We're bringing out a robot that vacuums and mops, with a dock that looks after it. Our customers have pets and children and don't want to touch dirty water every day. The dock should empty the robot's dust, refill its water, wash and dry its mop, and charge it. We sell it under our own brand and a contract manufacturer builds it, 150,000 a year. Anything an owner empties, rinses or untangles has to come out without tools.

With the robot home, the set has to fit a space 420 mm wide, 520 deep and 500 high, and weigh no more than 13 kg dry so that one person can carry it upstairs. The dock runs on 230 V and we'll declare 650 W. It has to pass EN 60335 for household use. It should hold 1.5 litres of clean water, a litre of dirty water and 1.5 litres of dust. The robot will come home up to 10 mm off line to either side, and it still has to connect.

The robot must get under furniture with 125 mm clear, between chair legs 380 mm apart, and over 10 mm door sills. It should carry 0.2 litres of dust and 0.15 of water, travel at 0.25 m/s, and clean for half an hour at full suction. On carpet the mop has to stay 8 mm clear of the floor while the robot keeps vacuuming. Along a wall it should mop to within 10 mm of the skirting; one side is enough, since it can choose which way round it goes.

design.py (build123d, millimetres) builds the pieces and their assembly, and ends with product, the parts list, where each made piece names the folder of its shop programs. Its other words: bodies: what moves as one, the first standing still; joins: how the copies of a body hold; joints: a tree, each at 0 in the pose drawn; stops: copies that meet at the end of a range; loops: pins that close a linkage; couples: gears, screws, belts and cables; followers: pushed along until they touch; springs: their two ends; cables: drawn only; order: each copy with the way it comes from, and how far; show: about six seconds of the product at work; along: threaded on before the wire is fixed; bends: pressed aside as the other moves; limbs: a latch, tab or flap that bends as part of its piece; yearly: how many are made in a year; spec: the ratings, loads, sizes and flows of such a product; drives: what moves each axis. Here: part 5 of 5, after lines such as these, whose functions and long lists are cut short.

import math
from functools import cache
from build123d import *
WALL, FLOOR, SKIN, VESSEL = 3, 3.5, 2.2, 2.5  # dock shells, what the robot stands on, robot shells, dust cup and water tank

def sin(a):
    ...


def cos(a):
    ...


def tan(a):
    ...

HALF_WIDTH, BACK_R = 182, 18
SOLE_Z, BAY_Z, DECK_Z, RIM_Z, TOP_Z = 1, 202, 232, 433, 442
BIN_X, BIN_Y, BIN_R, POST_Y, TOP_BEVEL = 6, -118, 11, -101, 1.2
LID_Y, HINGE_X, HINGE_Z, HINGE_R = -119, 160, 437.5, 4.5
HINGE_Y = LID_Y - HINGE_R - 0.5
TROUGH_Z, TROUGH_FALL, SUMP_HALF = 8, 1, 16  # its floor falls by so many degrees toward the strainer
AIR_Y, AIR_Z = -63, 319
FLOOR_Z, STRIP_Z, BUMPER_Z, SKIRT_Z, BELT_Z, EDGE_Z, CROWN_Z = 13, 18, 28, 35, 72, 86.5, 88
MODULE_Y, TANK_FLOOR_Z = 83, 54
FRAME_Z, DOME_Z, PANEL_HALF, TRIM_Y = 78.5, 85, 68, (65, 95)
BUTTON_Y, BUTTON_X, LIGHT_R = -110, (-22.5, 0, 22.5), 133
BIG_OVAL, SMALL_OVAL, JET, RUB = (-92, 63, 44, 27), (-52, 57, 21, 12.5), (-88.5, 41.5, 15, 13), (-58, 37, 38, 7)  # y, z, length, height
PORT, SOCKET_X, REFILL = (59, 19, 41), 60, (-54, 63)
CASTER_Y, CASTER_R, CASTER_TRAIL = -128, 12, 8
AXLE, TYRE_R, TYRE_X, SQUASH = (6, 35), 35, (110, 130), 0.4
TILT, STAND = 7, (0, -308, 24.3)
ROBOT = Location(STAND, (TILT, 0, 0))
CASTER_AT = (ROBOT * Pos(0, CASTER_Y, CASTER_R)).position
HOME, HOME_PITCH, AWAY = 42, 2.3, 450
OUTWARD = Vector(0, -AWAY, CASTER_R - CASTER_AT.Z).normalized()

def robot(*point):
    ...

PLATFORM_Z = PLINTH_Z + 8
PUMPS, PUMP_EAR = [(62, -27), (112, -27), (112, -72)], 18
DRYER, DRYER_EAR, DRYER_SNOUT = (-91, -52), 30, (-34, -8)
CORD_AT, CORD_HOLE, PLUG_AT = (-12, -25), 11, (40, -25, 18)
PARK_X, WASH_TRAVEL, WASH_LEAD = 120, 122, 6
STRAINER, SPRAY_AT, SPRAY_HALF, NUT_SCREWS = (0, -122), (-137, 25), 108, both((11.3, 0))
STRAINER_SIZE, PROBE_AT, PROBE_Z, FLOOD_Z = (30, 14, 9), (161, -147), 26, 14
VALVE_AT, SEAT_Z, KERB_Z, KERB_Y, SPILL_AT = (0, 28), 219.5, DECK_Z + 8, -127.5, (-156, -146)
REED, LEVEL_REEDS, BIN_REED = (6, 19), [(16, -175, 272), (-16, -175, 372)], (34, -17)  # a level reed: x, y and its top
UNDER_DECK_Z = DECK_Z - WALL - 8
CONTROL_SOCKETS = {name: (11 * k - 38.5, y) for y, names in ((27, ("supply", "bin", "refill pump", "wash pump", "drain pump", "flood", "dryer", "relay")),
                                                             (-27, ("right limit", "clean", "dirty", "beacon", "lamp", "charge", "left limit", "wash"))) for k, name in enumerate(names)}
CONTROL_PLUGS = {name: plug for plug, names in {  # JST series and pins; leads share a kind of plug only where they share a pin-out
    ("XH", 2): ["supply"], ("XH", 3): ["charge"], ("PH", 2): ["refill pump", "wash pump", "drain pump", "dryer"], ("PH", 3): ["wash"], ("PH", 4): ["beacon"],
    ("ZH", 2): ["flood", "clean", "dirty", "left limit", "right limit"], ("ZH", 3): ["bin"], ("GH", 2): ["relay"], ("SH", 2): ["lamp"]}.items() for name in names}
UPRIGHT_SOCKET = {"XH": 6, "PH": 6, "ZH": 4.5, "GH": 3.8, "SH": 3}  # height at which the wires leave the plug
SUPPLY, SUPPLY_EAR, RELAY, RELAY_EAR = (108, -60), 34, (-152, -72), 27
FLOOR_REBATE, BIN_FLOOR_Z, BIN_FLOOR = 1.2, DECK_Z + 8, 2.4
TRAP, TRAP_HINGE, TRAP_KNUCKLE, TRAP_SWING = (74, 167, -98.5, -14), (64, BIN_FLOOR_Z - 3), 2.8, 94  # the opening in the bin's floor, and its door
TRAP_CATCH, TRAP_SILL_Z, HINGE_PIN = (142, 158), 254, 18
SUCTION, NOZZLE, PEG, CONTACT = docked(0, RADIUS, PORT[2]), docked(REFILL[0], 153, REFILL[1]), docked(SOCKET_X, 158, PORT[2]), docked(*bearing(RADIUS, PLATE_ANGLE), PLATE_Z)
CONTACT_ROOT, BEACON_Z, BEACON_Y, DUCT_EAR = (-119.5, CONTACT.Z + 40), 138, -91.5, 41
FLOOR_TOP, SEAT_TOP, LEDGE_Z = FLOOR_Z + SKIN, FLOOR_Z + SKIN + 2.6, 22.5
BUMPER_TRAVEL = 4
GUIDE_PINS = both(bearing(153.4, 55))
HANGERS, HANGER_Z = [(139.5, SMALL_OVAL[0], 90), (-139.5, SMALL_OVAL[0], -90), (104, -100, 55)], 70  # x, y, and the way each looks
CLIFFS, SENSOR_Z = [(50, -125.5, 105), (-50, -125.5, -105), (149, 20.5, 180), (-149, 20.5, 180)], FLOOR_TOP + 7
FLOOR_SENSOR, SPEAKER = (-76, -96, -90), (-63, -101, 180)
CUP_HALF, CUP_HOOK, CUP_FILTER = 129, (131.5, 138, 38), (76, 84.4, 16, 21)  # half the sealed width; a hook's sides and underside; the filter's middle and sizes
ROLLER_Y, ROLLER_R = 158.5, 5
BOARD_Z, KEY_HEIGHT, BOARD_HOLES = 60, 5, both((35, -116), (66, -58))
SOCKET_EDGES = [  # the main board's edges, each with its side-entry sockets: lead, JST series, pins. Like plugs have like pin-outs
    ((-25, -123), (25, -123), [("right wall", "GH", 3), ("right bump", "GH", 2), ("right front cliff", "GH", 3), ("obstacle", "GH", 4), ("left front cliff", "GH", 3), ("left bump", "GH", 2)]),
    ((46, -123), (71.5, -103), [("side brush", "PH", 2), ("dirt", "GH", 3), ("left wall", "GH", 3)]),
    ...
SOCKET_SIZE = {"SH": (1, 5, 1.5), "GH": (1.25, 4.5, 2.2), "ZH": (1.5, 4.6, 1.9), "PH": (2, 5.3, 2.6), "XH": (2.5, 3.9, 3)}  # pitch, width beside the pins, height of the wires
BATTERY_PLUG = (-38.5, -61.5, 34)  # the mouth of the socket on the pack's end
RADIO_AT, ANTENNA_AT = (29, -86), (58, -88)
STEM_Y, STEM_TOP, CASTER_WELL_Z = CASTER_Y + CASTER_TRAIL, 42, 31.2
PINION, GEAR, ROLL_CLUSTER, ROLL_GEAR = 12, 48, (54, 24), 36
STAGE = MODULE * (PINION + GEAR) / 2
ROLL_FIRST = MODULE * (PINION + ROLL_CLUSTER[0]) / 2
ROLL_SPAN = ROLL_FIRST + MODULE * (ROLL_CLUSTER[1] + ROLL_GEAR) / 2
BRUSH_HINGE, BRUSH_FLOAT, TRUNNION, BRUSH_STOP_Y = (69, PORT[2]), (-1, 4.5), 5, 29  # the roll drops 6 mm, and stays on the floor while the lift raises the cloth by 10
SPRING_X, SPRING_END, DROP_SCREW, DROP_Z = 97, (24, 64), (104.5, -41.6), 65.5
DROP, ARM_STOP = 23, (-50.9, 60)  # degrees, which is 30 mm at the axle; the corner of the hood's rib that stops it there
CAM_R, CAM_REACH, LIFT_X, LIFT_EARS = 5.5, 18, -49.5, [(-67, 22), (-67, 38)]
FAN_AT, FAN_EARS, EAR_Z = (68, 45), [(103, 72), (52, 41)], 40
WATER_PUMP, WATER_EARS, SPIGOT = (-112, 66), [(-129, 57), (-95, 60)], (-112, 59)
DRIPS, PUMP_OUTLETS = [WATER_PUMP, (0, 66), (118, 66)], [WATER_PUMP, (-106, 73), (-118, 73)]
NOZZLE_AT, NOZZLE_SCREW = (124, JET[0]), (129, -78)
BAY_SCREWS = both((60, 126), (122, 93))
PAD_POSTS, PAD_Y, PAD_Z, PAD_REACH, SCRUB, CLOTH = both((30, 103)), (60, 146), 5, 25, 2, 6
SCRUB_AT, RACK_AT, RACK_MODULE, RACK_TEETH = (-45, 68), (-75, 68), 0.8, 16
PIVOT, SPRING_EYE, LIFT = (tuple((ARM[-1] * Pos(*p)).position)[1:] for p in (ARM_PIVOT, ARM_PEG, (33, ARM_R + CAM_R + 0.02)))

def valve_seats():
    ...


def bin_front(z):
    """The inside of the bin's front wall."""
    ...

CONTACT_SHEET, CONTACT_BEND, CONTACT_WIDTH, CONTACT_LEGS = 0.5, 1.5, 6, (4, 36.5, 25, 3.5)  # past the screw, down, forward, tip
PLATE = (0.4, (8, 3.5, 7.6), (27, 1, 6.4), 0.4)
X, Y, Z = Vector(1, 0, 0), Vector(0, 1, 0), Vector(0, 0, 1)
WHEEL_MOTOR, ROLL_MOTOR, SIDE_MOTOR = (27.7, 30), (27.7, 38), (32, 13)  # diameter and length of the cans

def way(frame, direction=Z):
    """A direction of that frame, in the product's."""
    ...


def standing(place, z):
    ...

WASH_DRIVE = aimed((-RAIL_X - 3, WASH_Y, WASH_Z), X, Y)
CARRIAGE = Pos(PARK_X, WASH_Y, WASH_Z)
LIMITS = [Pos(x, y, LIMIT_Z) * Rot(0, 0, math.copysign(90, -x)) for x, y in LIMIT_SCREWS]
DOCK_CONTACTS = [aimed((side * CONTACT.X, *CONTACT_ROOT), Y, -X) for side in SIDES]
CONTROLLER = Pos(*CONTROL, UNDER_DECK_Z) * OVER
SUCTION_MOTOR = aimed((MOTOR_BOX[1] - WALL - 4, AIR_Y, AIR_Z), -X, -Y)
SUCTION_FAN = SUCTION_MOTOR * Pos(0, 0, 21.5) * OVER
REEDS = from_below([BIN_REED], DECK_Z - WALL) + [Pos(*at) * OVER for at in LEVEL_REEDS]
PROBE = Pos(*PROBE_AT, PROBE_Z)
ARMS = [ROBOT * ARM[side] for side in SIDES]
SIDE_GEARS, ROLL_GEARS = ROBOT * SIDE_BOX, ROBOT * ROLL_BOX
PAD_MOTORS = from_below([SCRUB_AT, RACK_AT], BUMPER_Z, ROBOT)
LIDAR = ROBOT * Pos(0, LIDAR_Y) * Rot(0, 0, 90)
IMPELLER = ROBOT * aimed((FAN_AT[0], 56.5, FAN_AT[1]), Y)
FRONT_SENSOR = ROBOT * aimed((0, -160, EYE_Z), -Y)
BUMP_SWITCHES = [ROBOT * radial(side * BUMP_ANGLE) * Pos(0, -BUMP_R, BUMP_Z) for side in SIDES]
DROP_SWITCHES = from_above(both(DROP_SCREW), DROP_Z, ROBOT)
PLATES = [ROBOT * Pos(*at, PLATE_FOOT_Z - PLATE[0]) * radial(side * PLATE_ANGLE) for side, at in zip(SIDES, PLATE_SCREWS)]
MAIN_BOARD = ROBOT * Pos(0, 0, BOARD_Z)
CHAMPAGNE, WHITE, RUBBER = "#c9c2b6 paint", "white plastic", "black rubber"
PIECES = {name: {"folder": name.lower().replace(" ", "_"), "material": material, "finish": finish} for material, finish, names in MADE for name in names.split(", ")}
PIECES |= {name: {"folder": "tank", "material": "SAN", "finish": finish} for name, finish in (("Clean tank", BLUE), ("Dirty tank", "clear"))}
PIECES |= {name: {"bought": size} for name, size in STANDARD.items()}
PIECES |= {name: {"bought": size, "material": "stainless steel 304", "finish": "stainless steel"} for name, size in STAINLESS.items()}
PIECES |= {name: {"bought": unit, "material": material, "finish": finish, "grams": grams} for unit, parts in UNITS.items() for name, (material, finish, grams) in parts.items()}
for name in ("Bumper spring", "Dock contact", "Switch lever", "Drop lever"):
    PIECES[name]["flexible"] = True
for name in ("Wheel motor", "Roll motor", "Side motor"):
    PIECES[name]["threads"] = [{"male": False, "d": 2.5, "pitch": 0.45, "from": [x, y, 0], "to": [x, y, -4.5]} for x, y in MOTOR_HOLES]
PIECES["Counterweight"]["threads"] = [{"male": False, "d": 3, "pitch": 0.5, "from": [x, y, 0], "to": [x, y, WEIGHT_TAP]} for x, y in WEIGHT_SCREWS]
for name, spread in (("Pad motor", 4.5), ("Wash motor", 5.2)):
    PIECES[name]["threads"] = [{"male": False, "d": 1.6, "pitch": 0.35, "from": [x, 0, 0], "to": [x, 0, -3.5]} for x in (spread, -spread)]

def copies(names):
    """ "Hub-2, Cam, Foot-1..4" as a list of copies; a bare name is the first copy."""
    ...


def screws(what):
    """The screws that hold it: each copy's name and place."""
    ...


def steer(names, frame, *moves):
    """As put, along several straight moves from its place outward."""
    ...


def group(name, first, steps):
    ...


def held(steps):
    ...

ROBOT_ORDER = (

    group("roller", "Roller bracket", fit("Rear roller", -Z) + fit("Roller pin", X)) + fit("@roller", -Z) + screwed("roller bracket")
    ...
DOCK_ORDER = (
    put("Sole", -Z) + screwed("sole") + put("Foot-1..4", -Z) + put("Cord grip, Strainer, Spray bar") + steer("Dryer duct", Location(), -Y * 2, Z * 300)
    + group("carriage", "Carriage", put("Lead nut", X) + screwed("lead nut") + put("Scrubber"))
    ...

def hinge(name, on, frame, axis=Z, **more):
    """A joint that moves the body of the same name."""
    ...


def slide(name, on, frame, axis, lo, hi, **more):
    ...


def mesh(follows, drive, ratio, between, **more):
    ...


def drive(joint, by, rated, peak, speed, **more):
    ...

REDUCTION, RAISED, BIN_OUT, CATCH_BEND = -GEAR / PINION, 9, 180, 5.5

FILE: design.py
BODIES = {
    "lid": copies("Lid, Hinge pin-1..2"),
    "bin": copies("Dock bin, Bin grip, Bin floor, Floor gasket, Bin screen, Magnet-1..2, Magnet-5"),
    "bin door": copies("Bin door, Door pin-1..2"),
    "suction": copies("Suction impeller"),
    "wash": copies("Carriage, Lead nut, Scrubber") + [*screws("lead nut")],
    "wash screw": copies("Lead screw"),
    "bumper": copies("Bumper, Bumper strip, Front window, Bezel, Left window, Right window, Obstacle sensor") + [*screws("front sensor"), *screws("bumper strip")],
    "lift": copies("Lift output, Lift shaft, Lift cam-1..2"),
    "caster swivel": copies("Caster fork, Caster pin, Washer-1") + [*screws("caster")],
    "caster": copies("Caster wheel"),
    "rear roller": copies("Rear roller"),
    "brush deck": copies("Brush housing, Throat gasket, Brush guard, Squeegee, Idle cap, Roll case, Roll lid, Roll motor, Brush gear pin-1") + [*screws("roll case"), *screws("roll lid"), *screws("roll motor")],
    "brush roll": copies("Roll gear, Roll core, Roll sleeve"),
    "roll cluster": copies("Roll cluster"),
    "roll rotor": copies("Roll motor shaft, Pinion-3"),
    "side brush": copies("Output gear-3, Side brush, Bristles") + [*screws("side brush")],
    "side cluster": copies("Cluster gear-5"),
    "side rotor": copies("Side motor shaft, Pinion-4"),
    "pad reach": copies("Pad carrier"),
    "rack pinion": copies("Pad motor shaft-2, Rack pinion"),
    "pad": copies("Pad plate, Mop cloth, Washer-2..5") + [*screws("pad")],
    "scrub": copies("Pad motor shaft-1, Eccentric"),
    "lidar": copies("Lidar head"),
    "fan": copies("Fan impeller"),
}
JOINTS = [
    {"name": "travel", "type": "turn-slide", "on": "dock", "moves": "robot", "at": list(CASTER_AT), "axis": list(OUTWARD), "about": [1, 0, 0],
     "range": {"slide": [-HOME, AWAY], "turn": [-TILT, RAISED]}, "after": {"travel.turn": RAISED, "travel.slide": AWAY}, "lifts_off": True, "comes_out": True, "holds_by": copies("Tyre, Ramp")},
    hinge("lid", "dock", Pos(0, HINGE_Y, HINGE_Z), -X, range=[0, 96], holds_by="hand"),
    slide("bin", "dock", Pos(90, AIR_Y, DECK_Z), X, 0, BIN_OUT, comes_out=True),  # two pairs of magnets hold it home
    hinge("bin door", "bin", Pos(TRAP_HINGE[0], AIR_Y, TRAP_HINGE[1]), Y, range=[0, TRAP_SWING], after={"bin": BIN_OUT, "door catch": CATCH_BEND}, holds_by=copies("Bin door, Dock bin")),
    hinge("suction", "dock", SUCTION_FAN),
    slide("wash", "dock", CARRIAGE, X, -WASH_TRAVEL - PARK_X, WASH_TRAVEL - PARK_X),
    hinge("wash screw", "dock", WASH_DRIVE),
    slide("bumper", "robot", ROBOT * Pos(0, GUIDE_PINS[0][1], STRIP_Z), Y, 0, BUMPER_TRAVEL),
    hinge("lift", "robot", ROBOT * Pos(0, *LIFT), -X, range=[0, 85], after={"travel.turn": RAISED}),  # it finds its zero by stalling the cams under the hoods' roofs
    hinge("caster swivel", "robot", ROBOT * Pos(0, STEM_Y, STEM_TOP)),
    hinge("caster", "caster swivel", ROBOT * Pos(0, CASTER_Y, CASTER_R), X),
    hinge("rear roller", "robot", ROBOT * Pos(0, ROLLER_Y, ROLLER_R), X),
    hinge("brush deck", "robot", ROBOT * Pos(0, *BRUSH_HINGE), X, range=list(BRUSH_FLOAT), after={"travel.turn": RAISED}, holds_by="load"),  # the floor carries it
    hinge("brush roll", "brush deck", ROLL_GEARS * Pos(ROLL_SPAN, 0)),
    hinge("roll cluster", "brush deck", ROLL_GEARS * Pos(ROLL_FIRST, 0)),
    hinge("roll rotor", "brush deck", ROLL_GEARS),
    hinge("side brush", "robot", SIDE_GEARS * Pos(2 * STAGE, 0)),
    hinge("side cluster", "robot", SIDE_GEARS * Pos(STAGE, 0)),
    hinge("side rotor", "robot", SIDE_GEARS),
    slide("pad reach", "robot", ROBOT * Pos(0, BAY_SCREWS[0][1], FLOOR_TOP), X, 0, PAD_REACH, after={"travel.slide": AWAY}),  # only out on the floor
    hinge("rack pinion", "robot", PAD_MOTORS[1]),
    slide("pad", "pad reach", ROBOT * Pos(0, PAD_POSTS[0][1], FLOOR_TOP), Y, -SCRUB, SCRUB),
    hinge("scrub", "robot", PAD_MOTORS[0]),
    hinge("lidar", "robot", LIDAR * Pos(0, 0, FRAME_Z)),
    hinge("fan", "robot", IMPELLER),
]
COUPLES = [
    mesh("wash screw", "wash", -360 / WASH_LEAD, "Lead screw, Lead nut", unit=True),
    mesh("roll cluster", "brush roll", -ROLL_GEAR / ROLL_CLUSTER[1], "Roll cluster, Roll gear"),
    mesh("roll rotor", "roll cluster", -ROLL_CLUSTER[0] / PINION, "Pinion-3, Roll cluster"),
    mesh("side cluster", "side brush", REDUCTION, "Cluster gear-5, Output gear-3"),
    mesh("side rotor", "side cluster", REDUCTION, "Pinion-4, Cluster gear-5"),
    mesh("rack pinion", "pad reach", 360 / (math.pi * RACK_MODULE * RACK_TEETH), "Rack pinion, Pad carrier"),
]
DRIVES = [
    drive("lift", "Lift motor, Lift output", 0.6, 1.2, 60, brake=True),
    drive("brush roll", "Roll motor, Roll motor shaft", 0.06, 0.17, 7800),  # its driver limits it to 2.2 A
    drive("side brush", "Side motor, Side motor shaft", 0.03, 0.1, 1200),
    drive("pad reach", "Pad motor-2, Pad motor shaft-2", 5, 25, 60),
    drive("scrub", "Pad motor-1, Pad motor shaft-1", 0.035, 0.16, 600),
    drive("lidar", "Lidar, Lidar head", 0.005, 0.015, 2160),
    drive("fan", "Fan, Fan impeller", 0.012, 0.02, 120000),
    drive("wash", "Wash motor, Lead screw", 8, 25, 30),
    drive("suction", "Suction motor, Suction impeller", 0.12, 0.3, 180000),
]
FOLLOWERS, SPRINGS = [], []
for k, side, name, arm in ((1, 1, "left", ARMS[0]), (2, -1, "right", ARMS[1])):
    case, first, second = f"{name.title()} wheel case", f"Cluster gear-{2 * k - 1}", f"Cluster gear-{2 * k}"
    BODIES[f"{name} arm"] = copies(f"{case}, Wheel lid-{k}, Wheel motor-{k}, Pivot pin-{k}, Wheel gear pin-{2 * k - 1}..{2 * k}") + [*screws(f"wheel motor {k}"), *screws(f"wheel lid {k}")]
    BODIES[f"{name} wheel"] = copies(f"Output gear-{k}, Hub-{k}, Tyre-{k}") + [*screws(f"hub {k}")]
    BODIES |= {f"{name} second gear": [second], f"{name} first gear": [first], f"{name} rotor": copies(f"Wheel motor shaft-{k}, Pinion-{k}")}
    JOINTS += [hinge(f"{name} arm", "robot", ROBOT * Pos(side * SPRING_X, *PIVOT), -X, range=[0, DROP])]
    JOINTS += [hinge(f"{name} {part}", f"{name} arm", arm * Pos(n * STAGE, 0), Z * -side) for n, part in enumerate(("rotor", "first gear", "second gear", "wheel"))]
    COUPLES += [mesh(f"{name} second gear", f"{name} wheel", REDUCTION, f"{second}, Output gear-{k}"), mesh(f"{name} first gear", f"{name} second gear", REDUCTION, f"{first}, {second}"),
                mesh(f"{name} rotor", f"{name} first gear", REDUCTION, f"Pinion-{k}, {first}")]
    DRIVES += [drive(f"{name} wheel", f"Wheel motor-{k}, Wheel motor shaft-{k}", 0.25, 0.6, 490)]
    FOLLOWERS += [{"joint": f"{name} arm", "between": copies(f"{case}, Lift cam-{k}"), "toward": -1}]  # the robot's weight holds the arm on its cam; off the floor the spring drops it
    SPRINGS += [{"copy": f"Wheel spring-{k}", "from": [f"{name} arm", list(robot(side * SPRING_X, SPRING_EYE[0] + 2.2, SPRING_END[1]))], "to": ["robot", list(robot(side * SPRING_X, SPRING_END[0] - 2.2, SPRING_END[1]))]}]
BODIES = {"dock": ["Plinth-1"], "robot": [name for name in ["Chassis-1", *held(ROBOT_ORDER)] if not any(name in body for body in BODIES.values())], **BODIES}

JOINS = {
    "glue": ["Badge, Band", "Lamp lens, Band", "Status lamp, Lamp lens", "Band, Ceiling", "Right window frame, Tower", "Left window frame, Tower", "Bin gasket, Tower", "Bin screen, Dock bin", "Bin grip, Dock bin",
             "Filter latch, Filter door",
             "Magnet-1, Dock bin", "Magnet-2, Dock bin", "Magnet-3, Tower", "Magnet-4, Tower", "Floor gasket, Bin floor", "Duct gasket, Deck", "Housing gasket, Motor housing", "Motor guard, Motor housing",
             "Tank valve-1, Clean tank", "Tank valve-2, Dirty tank", "Clean seat, Deck", "Dirty seat, Deck", "Spray bar, Plinth", "Boot, Back panel", *[f"Foot-{k}, Plinth" for k in range(1, 5)],
             "Beacon window, Back panel", "Beacon, Beacon window", "Dryer duct, Plinth", "Bin floor, Dock bin", "Magnet-5, Bin floor", *[f"Reed switch-{k}, Deck" for k in (1, 2, 3)],
             "Float-1, Clean tank", "Float-2, Dirty tank", *[f"Tank {part}-{k}, Tank lid-{k}" for part in ("handle", "gasket") for k in (1, 2)],
             "Trim bar, Robot cover", "Light guide, Robot cover", "Buttons, Robot cover", "Rear window, Top frame", "Dock receiver, Rear window", "Front window, Bumper", "Bezel, Bumper", "Left window, Bumper", "Right window, Bumper",
             "Throat gasket, Brush housing", "Gasket, Fan", "Cup gasket, Module plate", "Antenna, Top frame", "Exhaust duct, Fan", "Port flap, Dust cup", "Squeegee, Brush guard",
             "Scrubber, Carriage", "Roll sleeve, Roll core",  # over a primer
             "Pinion-1, Wheel motor shaft-1", "Pinion-2, Wheel motor shaft-2", "Pinion-3, Roll motor shaft", "Pinion-4, Side motor shaft",  # retaining compound, keyed in the shaft's knurl
             "Mop cloth, Pad plate",  # it clings to hook tape, and peels off to be washed
             "Bristles, Side brush"],  # the tuft is stapled in
    "weld": ["Duct cover, Duct", "Water tank, Module plate", "Latch, Water tank"],  # on a hot plate, drawn without the bead
    "press": ["Ramp, Plinth",  # its pegs only hook in, and its weight keeps them there
              "Cord grip, Plinth",  # it snaps behind the wall, by a barb that isn't drawn
              "Hinge pin-1, Lid", "Hinge pin-2, Lid", "Door pin-1, Bin door", "Door pin-2, Bin door", "Pivot pin-1, Left wheel case", "Pivot pin-2, Right wheel case", "Caster pin, Caster fork", "Roller pin, Roller bracket",
              "Strainer, Plinth", "Lead bush-1, Deck", "Lead bush-2, Motor housing", "Refill nozzle, Back panel", "Odour cartridge, Dial", "Foam filter, Motor housing", "Exhaust filter, Motor guard",
              "Robot filter, Module plate", "Refill valve, Water tank", "Outlet valve, Module plate", "Tyre-1, Hub-1", "Tyre-2, Hub-2",
              # a hexagon or a flat carries the torque of these, and their neighbours shut them in
              "Lift cam-1, Lift shaft", "Lift cam-2, Lift shaft", "Lift shaft, Lift output", "Eccentric, Pad motor shaft-1", "Rack pinion, Pad motor shaft-2"],
    "snap": ["Filter door, Tower", "Filter latch, Tower", "Service cover, Column", "Tank lid-1, Clean tank", "Tank lid-2, Dirty tank", "Brush guard, Brush housing", "Dust cup, Module plate", "Latch, Top frame"],
    "rests": ["Filter lid, Top cover", "Clean tank, Deck", "Dirty tank, Deck",
              "Dial, Top cover"],
}


def main_sockets():
    """Each socket of the main board: the middle of its mouth, the way that it looks, its series and its pins."""
    found = {}
    for start, end, sockets in SOCKET_EDGES:
        edge = Vector(end) - Vector(start)
        widths = [SOCKET_SIZE[series][0] * pins + SOCKET_SIZE[series][1] for _, series, pins in sockets]
        gap, along = (edge.length - sum(widths)) / len(widths), edge.normalized()
        for k, (name, series, pins) in enumerate(sockets):
            found[name] = (Vector(start) + along * (sum(widths[:k]) + widths[k] / 2 + gap * (k + 0.5)), along.cross(Z), series, pins)
    return found


def tip(frame, at, out):
    """Where a lead leaves a part that stands in that frame, and the way that it points."""
    return (frame * Pos(*at)).position, Vector(way(frame, out))


def on_main(name, aside=0):
    at, out, series, _ = main_sockets()[name]
    return tip(MAIN_BOARD, at + Z.cross(out) * aside + Z * (1.6 + SOCKET_SIZE[series][2]), out)


def on_control(name, aside=0):
    x, y = CONTROL_SOCKETS[name]
    return tip(CONTROLLER, (x + aside, y, 1.6 + UPRIGHT_SOCKET[CONTROL_PLUGS[name][0]]), Z)


def barb(pump, side):
    return tip(Pos(*PUMPS[pump], PLATFORM_Z), (0, 7 * side, 63), Z)


SUPPLY_AT, RELAY_AT, SEATS = Pos(*SUPPLY, UNDER_DECK_Z - 30), Pos(*RELAY, UNDER_DECK_Z - 24), [Pos(*at, SEAT_Z) for at in valve_seats()]
DOCK_LEADS = {  # diameter and both ends
    "cord": (6.5, (Vector(PLUG_AT), -X), tip(RELAY_AT, (6, 12, 0), -Z)),
    "supply mains": (4, tip(RELAY_AT, (6, -2, 0), -Z), tip(SUPPLY_AT, (-10, 20, 0), -Z)),
    "suction": (4, tip(RELAY_AT, (-8, 14, 0), -Z), tip(SUCTION_MOTOR, (0, -15, 102), -Y)),
    "clean to refill pump": (6, tip(SEATS[0], (-3.3, 4.5, 0), Y), barb(0, 1)),
    "refill hose": (6, barb(0, -1), (Vector(NOZZLE.X, -100.3, NOZZLE.Z), Y)),
    "clean to wash pump": (6, tip(SEATS[0], (3.3, 4.5, 0), Y), barb(2, -1)),
    "wash hose": (6, barb(2, 1), (Vector(SPRAY_HALF + 5, *SPRAY_AT), X)),
    "drain hose": (6, tip(Pos(*STRAINER, TROUGH_Z), (-STRAINER_SIZE[0] / 2 - 5, 0, STRAINER_SIZE[2] - 2.5), -X), barb(1, -1)),
    "to dirty tank": (6, barb(1, 1), tip(SEATS[1], (3.3, 4.5, 0), Y)),
    "spill hose": (10.6, (Vector(*SPILL_AT, DECK_Z - WALL - 10), -Z), (Vector(*SPILL_AT, FLOOD_Z + 4), Z)),
    "supply": (3, on_control("supply"), tip(SUPPLY_AT, (-18, 24, 0), -Z)),
    "relay": (2, on_control("relay"), tip(RELAY_AT, (6, -14, 0), -Z)),
    **{name: (2, on_control(name), tip(Pos(*PUMPS[k], PLATFORM_Z), (0, 12.2, 8), Y)) for k, name in enumerate(("refill pump", "drain pump", "wash pump"))},
    "dryer": (3, on_control("dryer"), tip(Pos(*DRYER, PLATFORM_Z), (0, 28, 26), Z)),
    "wash": (2, on_control("wash"), tip(WASH_DRIVE, (0, 5, -21), Y)),
    "right limit": (1.5, on_control("right limit"), tip(LIMITS[0], (-4, -7, 1.4), Z)),
    "left limit": (1.5, on_control("left limit"), tip(LIMITS[1], (-4, -7, 1.4), Z)),
    "beacon": (2, on_control("beacon"), (Vector(-20, BEACON_Y + 7, BEACON_Z), Y)),
    "lamp": (1.5, on_control("lamp"), (Vector(5, -232.6, BAY_Z + 6.7), Y)),
    **{name: (1.5, on_control(name), tip(place, (0, 0, REED[1]), Z)) for name, place in zip(("bin", "clean", "dirty"), REEDS)},
    "flood": (1.5, on_control("flood"), tip(PROBE, (-8, 0, 4), Z)),
    **{f"contact {k}": (1.6, on_control("charge", 2.5 * (2 * k - 3)), tip(place, (0, CONTACT_LEGS[0], CONTACT_SHEET / 2), Y)) for k, place in enumerate(DOCK_CONTACTS, 1)},
}
ROBOT_LEADS = {  # diameter, the end on the part, and the end on the main board
    "air hose": (5, tip(ROBOT, (79, 42, 68), -Y), tip(ROBOT, (*NOZZLE_AT, JET[1] + 9), Z)),
    "antenna": (1.1, tip(ROBOT, (ANTENNA_AT[0] - 6, ANTENNA_AT[1] - 8, FRAME_Z - 0.6), -X), tip(MAIN_BOARD, (RADIO_AT[0] - 6, RADIO_AT[1] - 6.5, 4.4), -Y)),
    **{f"drip hose {k}": (3, tip(ROBOT, (*outlet, EAR_Z - 5), -Z), tip(ROBOT, (*drip, FLOOR_Z), Z)) for k, (outlet, drip) in enumerate(zip(PUMP_OUTLETS, DRIPS), 1)},
    **{name: (d, end, on_main(name)) for name, d, end in [
        ("battery", 3.5, tip(ROBOT, BATTERY_PLUG, Z)),
        ("left wheel", 2.6, tip(ARMS[0], (-10, 0, -31.5), -X)),
        ("right wheel", 2.6, tip(ARMS[1], (-10, 0, -31.5), -X)),
        ("fan", 2.6, tip(ROBOT, (FAN_AT[0], 45, FAN_AT[1]), -Y)),
        ("brush roll", 2.4, tip(ROLL_GEARS, (0, 9, -ROLL_MOTOR[1] - 2), -Z)),
        ("side brush", 2, tip(SIDE_GEARS, (SIDE_MOTOR[0] / 2, 0, -11), X)),
        ("lift", 2, tip(ROBOT, (LIFT_X, 53, LIFT[1] + 6), Y)),
        ("scrub", 1.5, tip(PAD_MOTORS[0], (0, 0, -24), -Z)),
        ("pad reach", 1.5, tip(PAD_MOTORS[1], (0, 0, -24), -Z)),
        ("water pump", 1.5, tip(ROBOT, (WATER_PUMP[0] + 11, 62, 60), X)),
        ("lidar", 2, tip(LIDAR, (0, -32, FRAME_Z - 8), -Y)),
        ("obstacle", 2, tip(FRONT_SENSOR, (13, 0, -6), X)),
        ("receiver", 1.5, tip(ROBOT, (41, 157.2, 76.6), -Y)),
        ("floor", 1.5, tip(standing(FLOOR_SENSOR, FLOOR_TOP), (0, -13, 12), Z)),
        ("speaker", 1.5, tip(standing(SPEAKER, FLOOR_TOP), (0, -19, 8.4), Z)),
        *[(f"{name} cliff", 1.5, tip(standing(place, FLOOR_TOP), (0, -8, 12), Z)) for name, place in zip(("left front", "right front", "left rear", "right rear"), CLIFFS)],
        *[(name, 1.5, tip(standing(place, HANGER_Z), (side * 6.5, -8, -8), X * side)) for name, place, side in zip(("left wall", "right wall", "dirt"), HANGERS, (-1, 1, -1))],
        *[(f"{name} bump", 1.5, tip(place, (-4.8, -7, 1.4), Z)) for name, place in zip(("left", "right"), BUMP_SWITCHES)],
        *[(f"{name} drop", 1.5, tip(place, (0, -9, 0), Z)) for name, place in zip(("left", "right"), DROP_SWITCHES)],
    ]},
    **{f"plate {k}": (1.6, tip(place, (0, PLATE[1][1], 0.2), Y), on_main("charge", 2 * (2 * k - 3))) for k, place in enumerate(PLATES, 1)},
}
WAYS = {  # the corners of each lead, in the frame of the dock or of the robot
    "cord": [(-12, -25, 18), (-12, -25, 85), (-146, -60, 150)],
    "supply mains": [(31, -47, 176)],
    "suction": [(-143, -36, 180), (-143, -36, 272)],
    "clean to refill pump": [(69, -45, 145)],
    "refill hose": [(0, -49, 144)],
    "wash hose": [(136, -94, 144), (133, -111, 39)],
    "drain hose": [(-140, -121, 28), (-129, -107, 80), (-6, -52, 150), (68, -38, 151)],
    "to dirty tank": [(15, -44, 184)],
    "supply": [(79, -35, 181)],
    "relay": [(-142, -79, 190)],
    "refill pump": [(52, -8, 80)],
    "drain pump": [(36, -8, 117)],
    "wash pump": [(81, -53, 92)],
    "right limit": [(78, -98, 164), (148, -167, 40)],
    "left limit": [(-140, -161, 43)],
    "lamp": [(-63, -108, 206), (1, -208, 213)],
    "bin": [(-25, -19, 205)],
    "clean": [(10, -118, 208), (16, -175, 208)],
    "dirty": [(-23, -106, 208), (-15, -171, 228)],
    "flood": [(58, -51, 149), (115, -112, 80)],
    "contact 1": [(49, -96, 176)],
    "air hose": [(75, -83, 68)],
    "drip hose 2": [(-77, 59, 23), (-38, 59, 23)],
    "drip hose 3": [(-45, 81, 22), (104, 79, 23)],
    "battery": [(-59, -63, 51), (-85, -81, 41), (-76, -119, 62)],
    "left wheel": [(114, -82, 54)],
    "right wheel": [(-114, -82, 54)],
    "brush roll": [(-14, -45, 58)],
    "side brush": [(81, -117, 33)],
    "lift": [(-63, 60, 67), (-62, -20, 71)],
    "scrub": [(-27, 40, 63)],
    "pad reach": [(-36, 54, 57), (-25, 3, 64)],
    "water pump": [(-82, 46, 62), (-61, -21, 68)],
    "lidar": [(39, -29, 69)],
    "obstacle": [(20, -145, 57)],
    "receiver": [(37, -27, 72)],
    "speaker": [(-76, -106, 57)],
    "left front cliff": [(36, -140, 54)],
    "right front cliff": [(-35, -140, 56)],
    "left rear cliff": [(135, 3, 75), (84, -55, 77)],
    "right rear cliff": [(-156, 3, 74), (-83, -63, 76)],
    "right wall": [(-34, -138, 71)],
    "left bump": [(29, -138, 58)],
    "right bump": [(-35, -139, 58)],
    "left drop": [(105, -51, 78), (83, -55, 75)],
    "right drop": [(-104, -54, 77), (-80, -67, 76)],
    "plate 1": [(58, 53, 75), (31, -5, 64)],
    "plate 2": [(-39, 50, 71), (-15, 4, 64)],
}
BEND = 3.3  # radius of a lead's bends, in diameters
WIRE_COLOURS = ("red", "black", "white", "yellow", "blue")


def wires(d, count, through):
    """The single wires of a lead, side by side within its diameter: each one's diameter, finish and way."""
    thick, aside, asides = d / (1 + 1 / sin(180 / count)), Plane((0, 0, 0), z_dir=through[0][1]).x_dir, []
    for (_, before), (_, out) in zip(through[:1] + through, through):
        if before.cross(out).length > 0.001:
            aside = aside.rotate(Axis((0, 0, 0), before.cross(out)), before.get_angle(out))
        asides.append(aside * (d - thick) / 2)
    turned_to = lambda angle: [(at + side * cos(angle) + out.cross(side) * sin(angle), out) for (at, out), side in zip(through, asides)]
    return [(round(thick - 0.01, 1), f"{colour} plastic", turned_to(360 * k / count)) for k, colour in enumerate(WIRE_COLOURS[:count])]


def cable(name, body, frame, d, start, end):
    """A lead or hose: straight runs between its corners, and an arc at each of them. Thick leads are sheathed, thin ones are single wires."""
    r = min(BEND * d, (start[0] - end[0]).length / 2.5)
    corners = [start[0], start[0] + start[1] * r, *[(frame * Pos(*c)).position for c in WAYS.get(name, [])], end[0] + end[1] * r, end[0]]
    through = [(corners[0], start[1])]
    for a, b, c in zip(corners, corners[1:], corners[2:]):
        inward, onward = (b - a).normalized(), (c - b).normalized()
        reach = r * tan(inward.get_angle(onward) / 2)
        through += [(b - inward * reach, inward), (b + onward * reach, onward)] * (reach > 0.5)
    through = [through[0], *[p for p, q in zip(through[1:], through) if (p[0] - q[0]).length > 0.5 and (p[0] - end[0]).length > 0.5], (end[0], -end[1])]
    moving = {"left wheel": "left arm", "right wheel": "right arm", "obstacle": "bumper", "brush roll": "brush deck"}.get(name, body)
    finish = "white silicone" if "hose" in name or "to " in name else RUBBER
    count = 1 if d > 2.4 or name.startswith(("plate", "contact", "antenna")) else main_sockets()[name][3] if body == "robot" else 4 if name == "beacon" else 2
    return [{"d": d, "finish": finish, "through": [[body if k else moving, [round(v, 2) for v in at], [round(v, 3) for v in out]] for k, (at, out) in enumerate(run)]}
            for d, finish, run in (wires(d, count, through) if count > 1 else [(d, finish, through)])]


def driven(mm, pitch, deck=BRUSH_FLOAT[1]):
    """The robot that far out from where it stands, its wheels turned to match, and its brush deck down on the ground or on its stop."""
    return {"travel.slide": mm, "travel.turn": pitch, "brush deck": deck, **{f"{name} wheel": round(math.degrees(mm / TYRE_R)) for name in ("left", "right")}}


def cleaning(turns):
    return {"brush roll": -720 * turns, "side brush": -360 * turns, "scrub": 720 * turns, "fan": 720 * turns, "lidar": 360 * turns}


product = {
    "name": "Robot vacuum and mop with emptying, refilling and washing dock",
    "yearly": 150000,
    "pieces": PIECES,
    "bodies": BODIES,
    "joins": [[*copies(pair), kind] for kind, pairs in JOINS.items() for pair in pairs],
    "joints": JOINTS,
    "couples": COUPLES,
    "followers": FOLLOWERS,
    "springs": SPRINGS,
    "drives": DRIVES,
    "loops": [{"between": ["pad", "scrub"], "type": "slot", "at": list(robot(SCRUB_AT[0] + SCRUB, SCRUB_AT[1], 10)), "axis": way(ROBOT), "along": [1, 0, 0]}],
    "limbs": [{"name": f"key {k}", "of": "Buttons-1", "box": [[x - 10.5, BUTTON_Y - 4, BOARD_Z], [x + 10.5, BUTTON_Y + 15.8, CROWN_Z]], "at": list(robot(x, BUTTON_Y + 16, 80.6)), "axis": [1, 0, 0], "range": [0, 2.6]}
              for k, x in enumerate(BUTTON_X, 1)]
    + [{"name": "door catch", "of": "Bin door-1", "box": [[TRAP_CATCH[0] - 1, BIN_Y, BIN_FLOOR_Z - 2.5], [TRAP_CATCH[1] + 1, BIN_Y + 10, TRAP_SILL_Z + 12]],
        "at": [sum(TRAP_CATCH) / 2, bin_front(TRAP_SILL_Z) + 1.4, BIN_FLOOR_Z - 2.5], "axis": [-1, 0, 0], "range": [0, CATCH_BEND]}],
    "stops": [{"joint": "lid", "at": 0, "between": copies("Lid, Tower")}, {"joint": "lid", "at": 96, "between": copies("Lid, Top cover")},
              {"joint": "bin door", "at": TRAP_SWING, "between": copies("Bin door, Bin floor")},
              *[{"joint": "brush deck", "at": at, "between": copies(f"{piece}, Chassis")} for at, piece in zip(BRUSH_FLOAT, ("Brush guard", "Brush housing"))],
              *[{"joint": f"{side} arm", "at": DROP, "between": copies(f"{side.title()} wheel case, {side.title()} hood")} for side in ("left", "right")]],

    "bends": [copies("Refill nozzle, Refill valve"), copies("Throat gasket, Module plate")] + [copies(pair) for k in (1, 2) for pair in (f"Bumper spring-{k}, Bumper", f"Switch lever-{k + 2}, Bumper strip", f"Dock contact-{k}, Charging plate-{k}")],
    # Rails and what they feed; each load has the lead of its name:
    #   230 V 3 A, cord and mains: the relay (fused) switches the suction motor, 2.8 A, and loops on to the supply.
    #   24 V 2.5 A, supply to control board: three pumps 0.2 A each, the dryer 1.2 A and the relay's input (through the bin's reed) by MOSFETs; the wash motor 0.3 A by a DRV8871.
    #   24 V 0.8 A, a MOSFET on the control board, limited to 1.3 A and on only while it senses the robot: contacts, charging plates, and the main board's charger (1 A, 16.56 V, timer, thermistor).
    #   5 V 0.1 A, a converter on the control board: its controller, the lamp, and the beacon, through which the robot asks for each job. Limit switches, tank and bin reeds and the flood probe are inputs.
    #   14.8 V 6 A, battery to main board, fused: the fan 2.4 A on its own driver, through a 3 A plug; wheels (0.4 A, limited to 0.64 A), lift and pad reach by a DRV8871 each;
    #       brush roll (1 A, limited to 2.2 A, 3 A plug) and side brush (limited to 0.5 A) by a DRV8870 each, whose current the controller reads; scrub and water pump by a MOSFET each. The lift's worm is its brake.
    #   5 V 1 A, a converter on the main board, fed by the dock or else the battery, and latched on by the middle key or the dock: the speaker, and through a switch the lidar, obstacle sensor and floor sensor.
    #   3.3 V 0.4 A, a regulator on the main board: controller, mapping processor with its antenna, gyro, wheel encoders, cliff, wall and dirt sensors and receiver.
    #   Keys, bump switches and drop switches are inputs; any key, or a dropped wheel, stops all motors.
    "cables": [wire for body, frame, leads in (("dock", Location(), DOCK_LEADS), ("robot", ROBOT, ROBOT_LEADS)) for name, lead in leads.items() for wire in cable(name, body, frame, *lead)],
    "order": [{"put": ["Plinth-1"]}, *DOCK_ORDER, *group("robot", "Chassis", ROBOT_ORDER), *steer("@robot", Location(), Z * 30, -Y * 500)],
    "show": [
        {"move": driven(-24, 2.9, 1.8), "seconds": 0.25, "steady": True},  # over the chocks
        {"move": driven(-HOME, HOME_PITCH, -0.7), "seconds": 0.2},
        {"move": {"wash": -WASH_TRAVEL - PARK_X, "suction": 1440}, "seconds": 0.9},  # the dock washes the cloth and empties the cup
        {"move": {"wash": 0}, "seconds": 0.5},
        {"move": driven(-24, 2.9, 1.8), "seconds": 0.15},
        {"move": driven(0, 0, 0), "seconds": 0.2},
        {"move": {"lift": 80, **driven(0, 8.6)}, "seconds": 0.5},  # the tail lifts the cloth clear of the ramp
        {"move": driven(140, 0.1), "seconds": 0.6, "steady": True},
        {"move": driven(330, 0.6), "seconds": 0.7, "steady": True},
        {"move": {"lift": 0, **driven(330, -TILT, 1.5)}, "seconds": 0.4},
        {"move": {**driven(AWAY, -TILT, 0), **cleaning(2), "pad reach": PAD_REACH}, "seconds": 1.2, "steady": True},
        {"move": {**driven(380, -TILT, 0.9), **cleaning(3), "pad reach": 0}, "seconds": 0.8, "steady": True},
    ],
    "spec": {"size": [2 * HALF_WIDTH, None, 446], "grams": 11550, "volts": 230, "watts": 650,
             "flows": [{"of": "air", "bar": 0.05, "in": list(robot(0, 20, PORT[2])), "out": list(robot(CUP_FILTER[0], MODULE_Y + 10 + CUP_FILTER[3], PORT[2])), "bore": 14},  # from the roll to the robot's filter
                       {"of": "air", "bar": 0.15, "in": [0, -100, SUCTION.Z], "out": [BIN_X + 8, AIR_Y, AIR_Z], "bore": 14}]},  # from the boot to the bin's screen
}
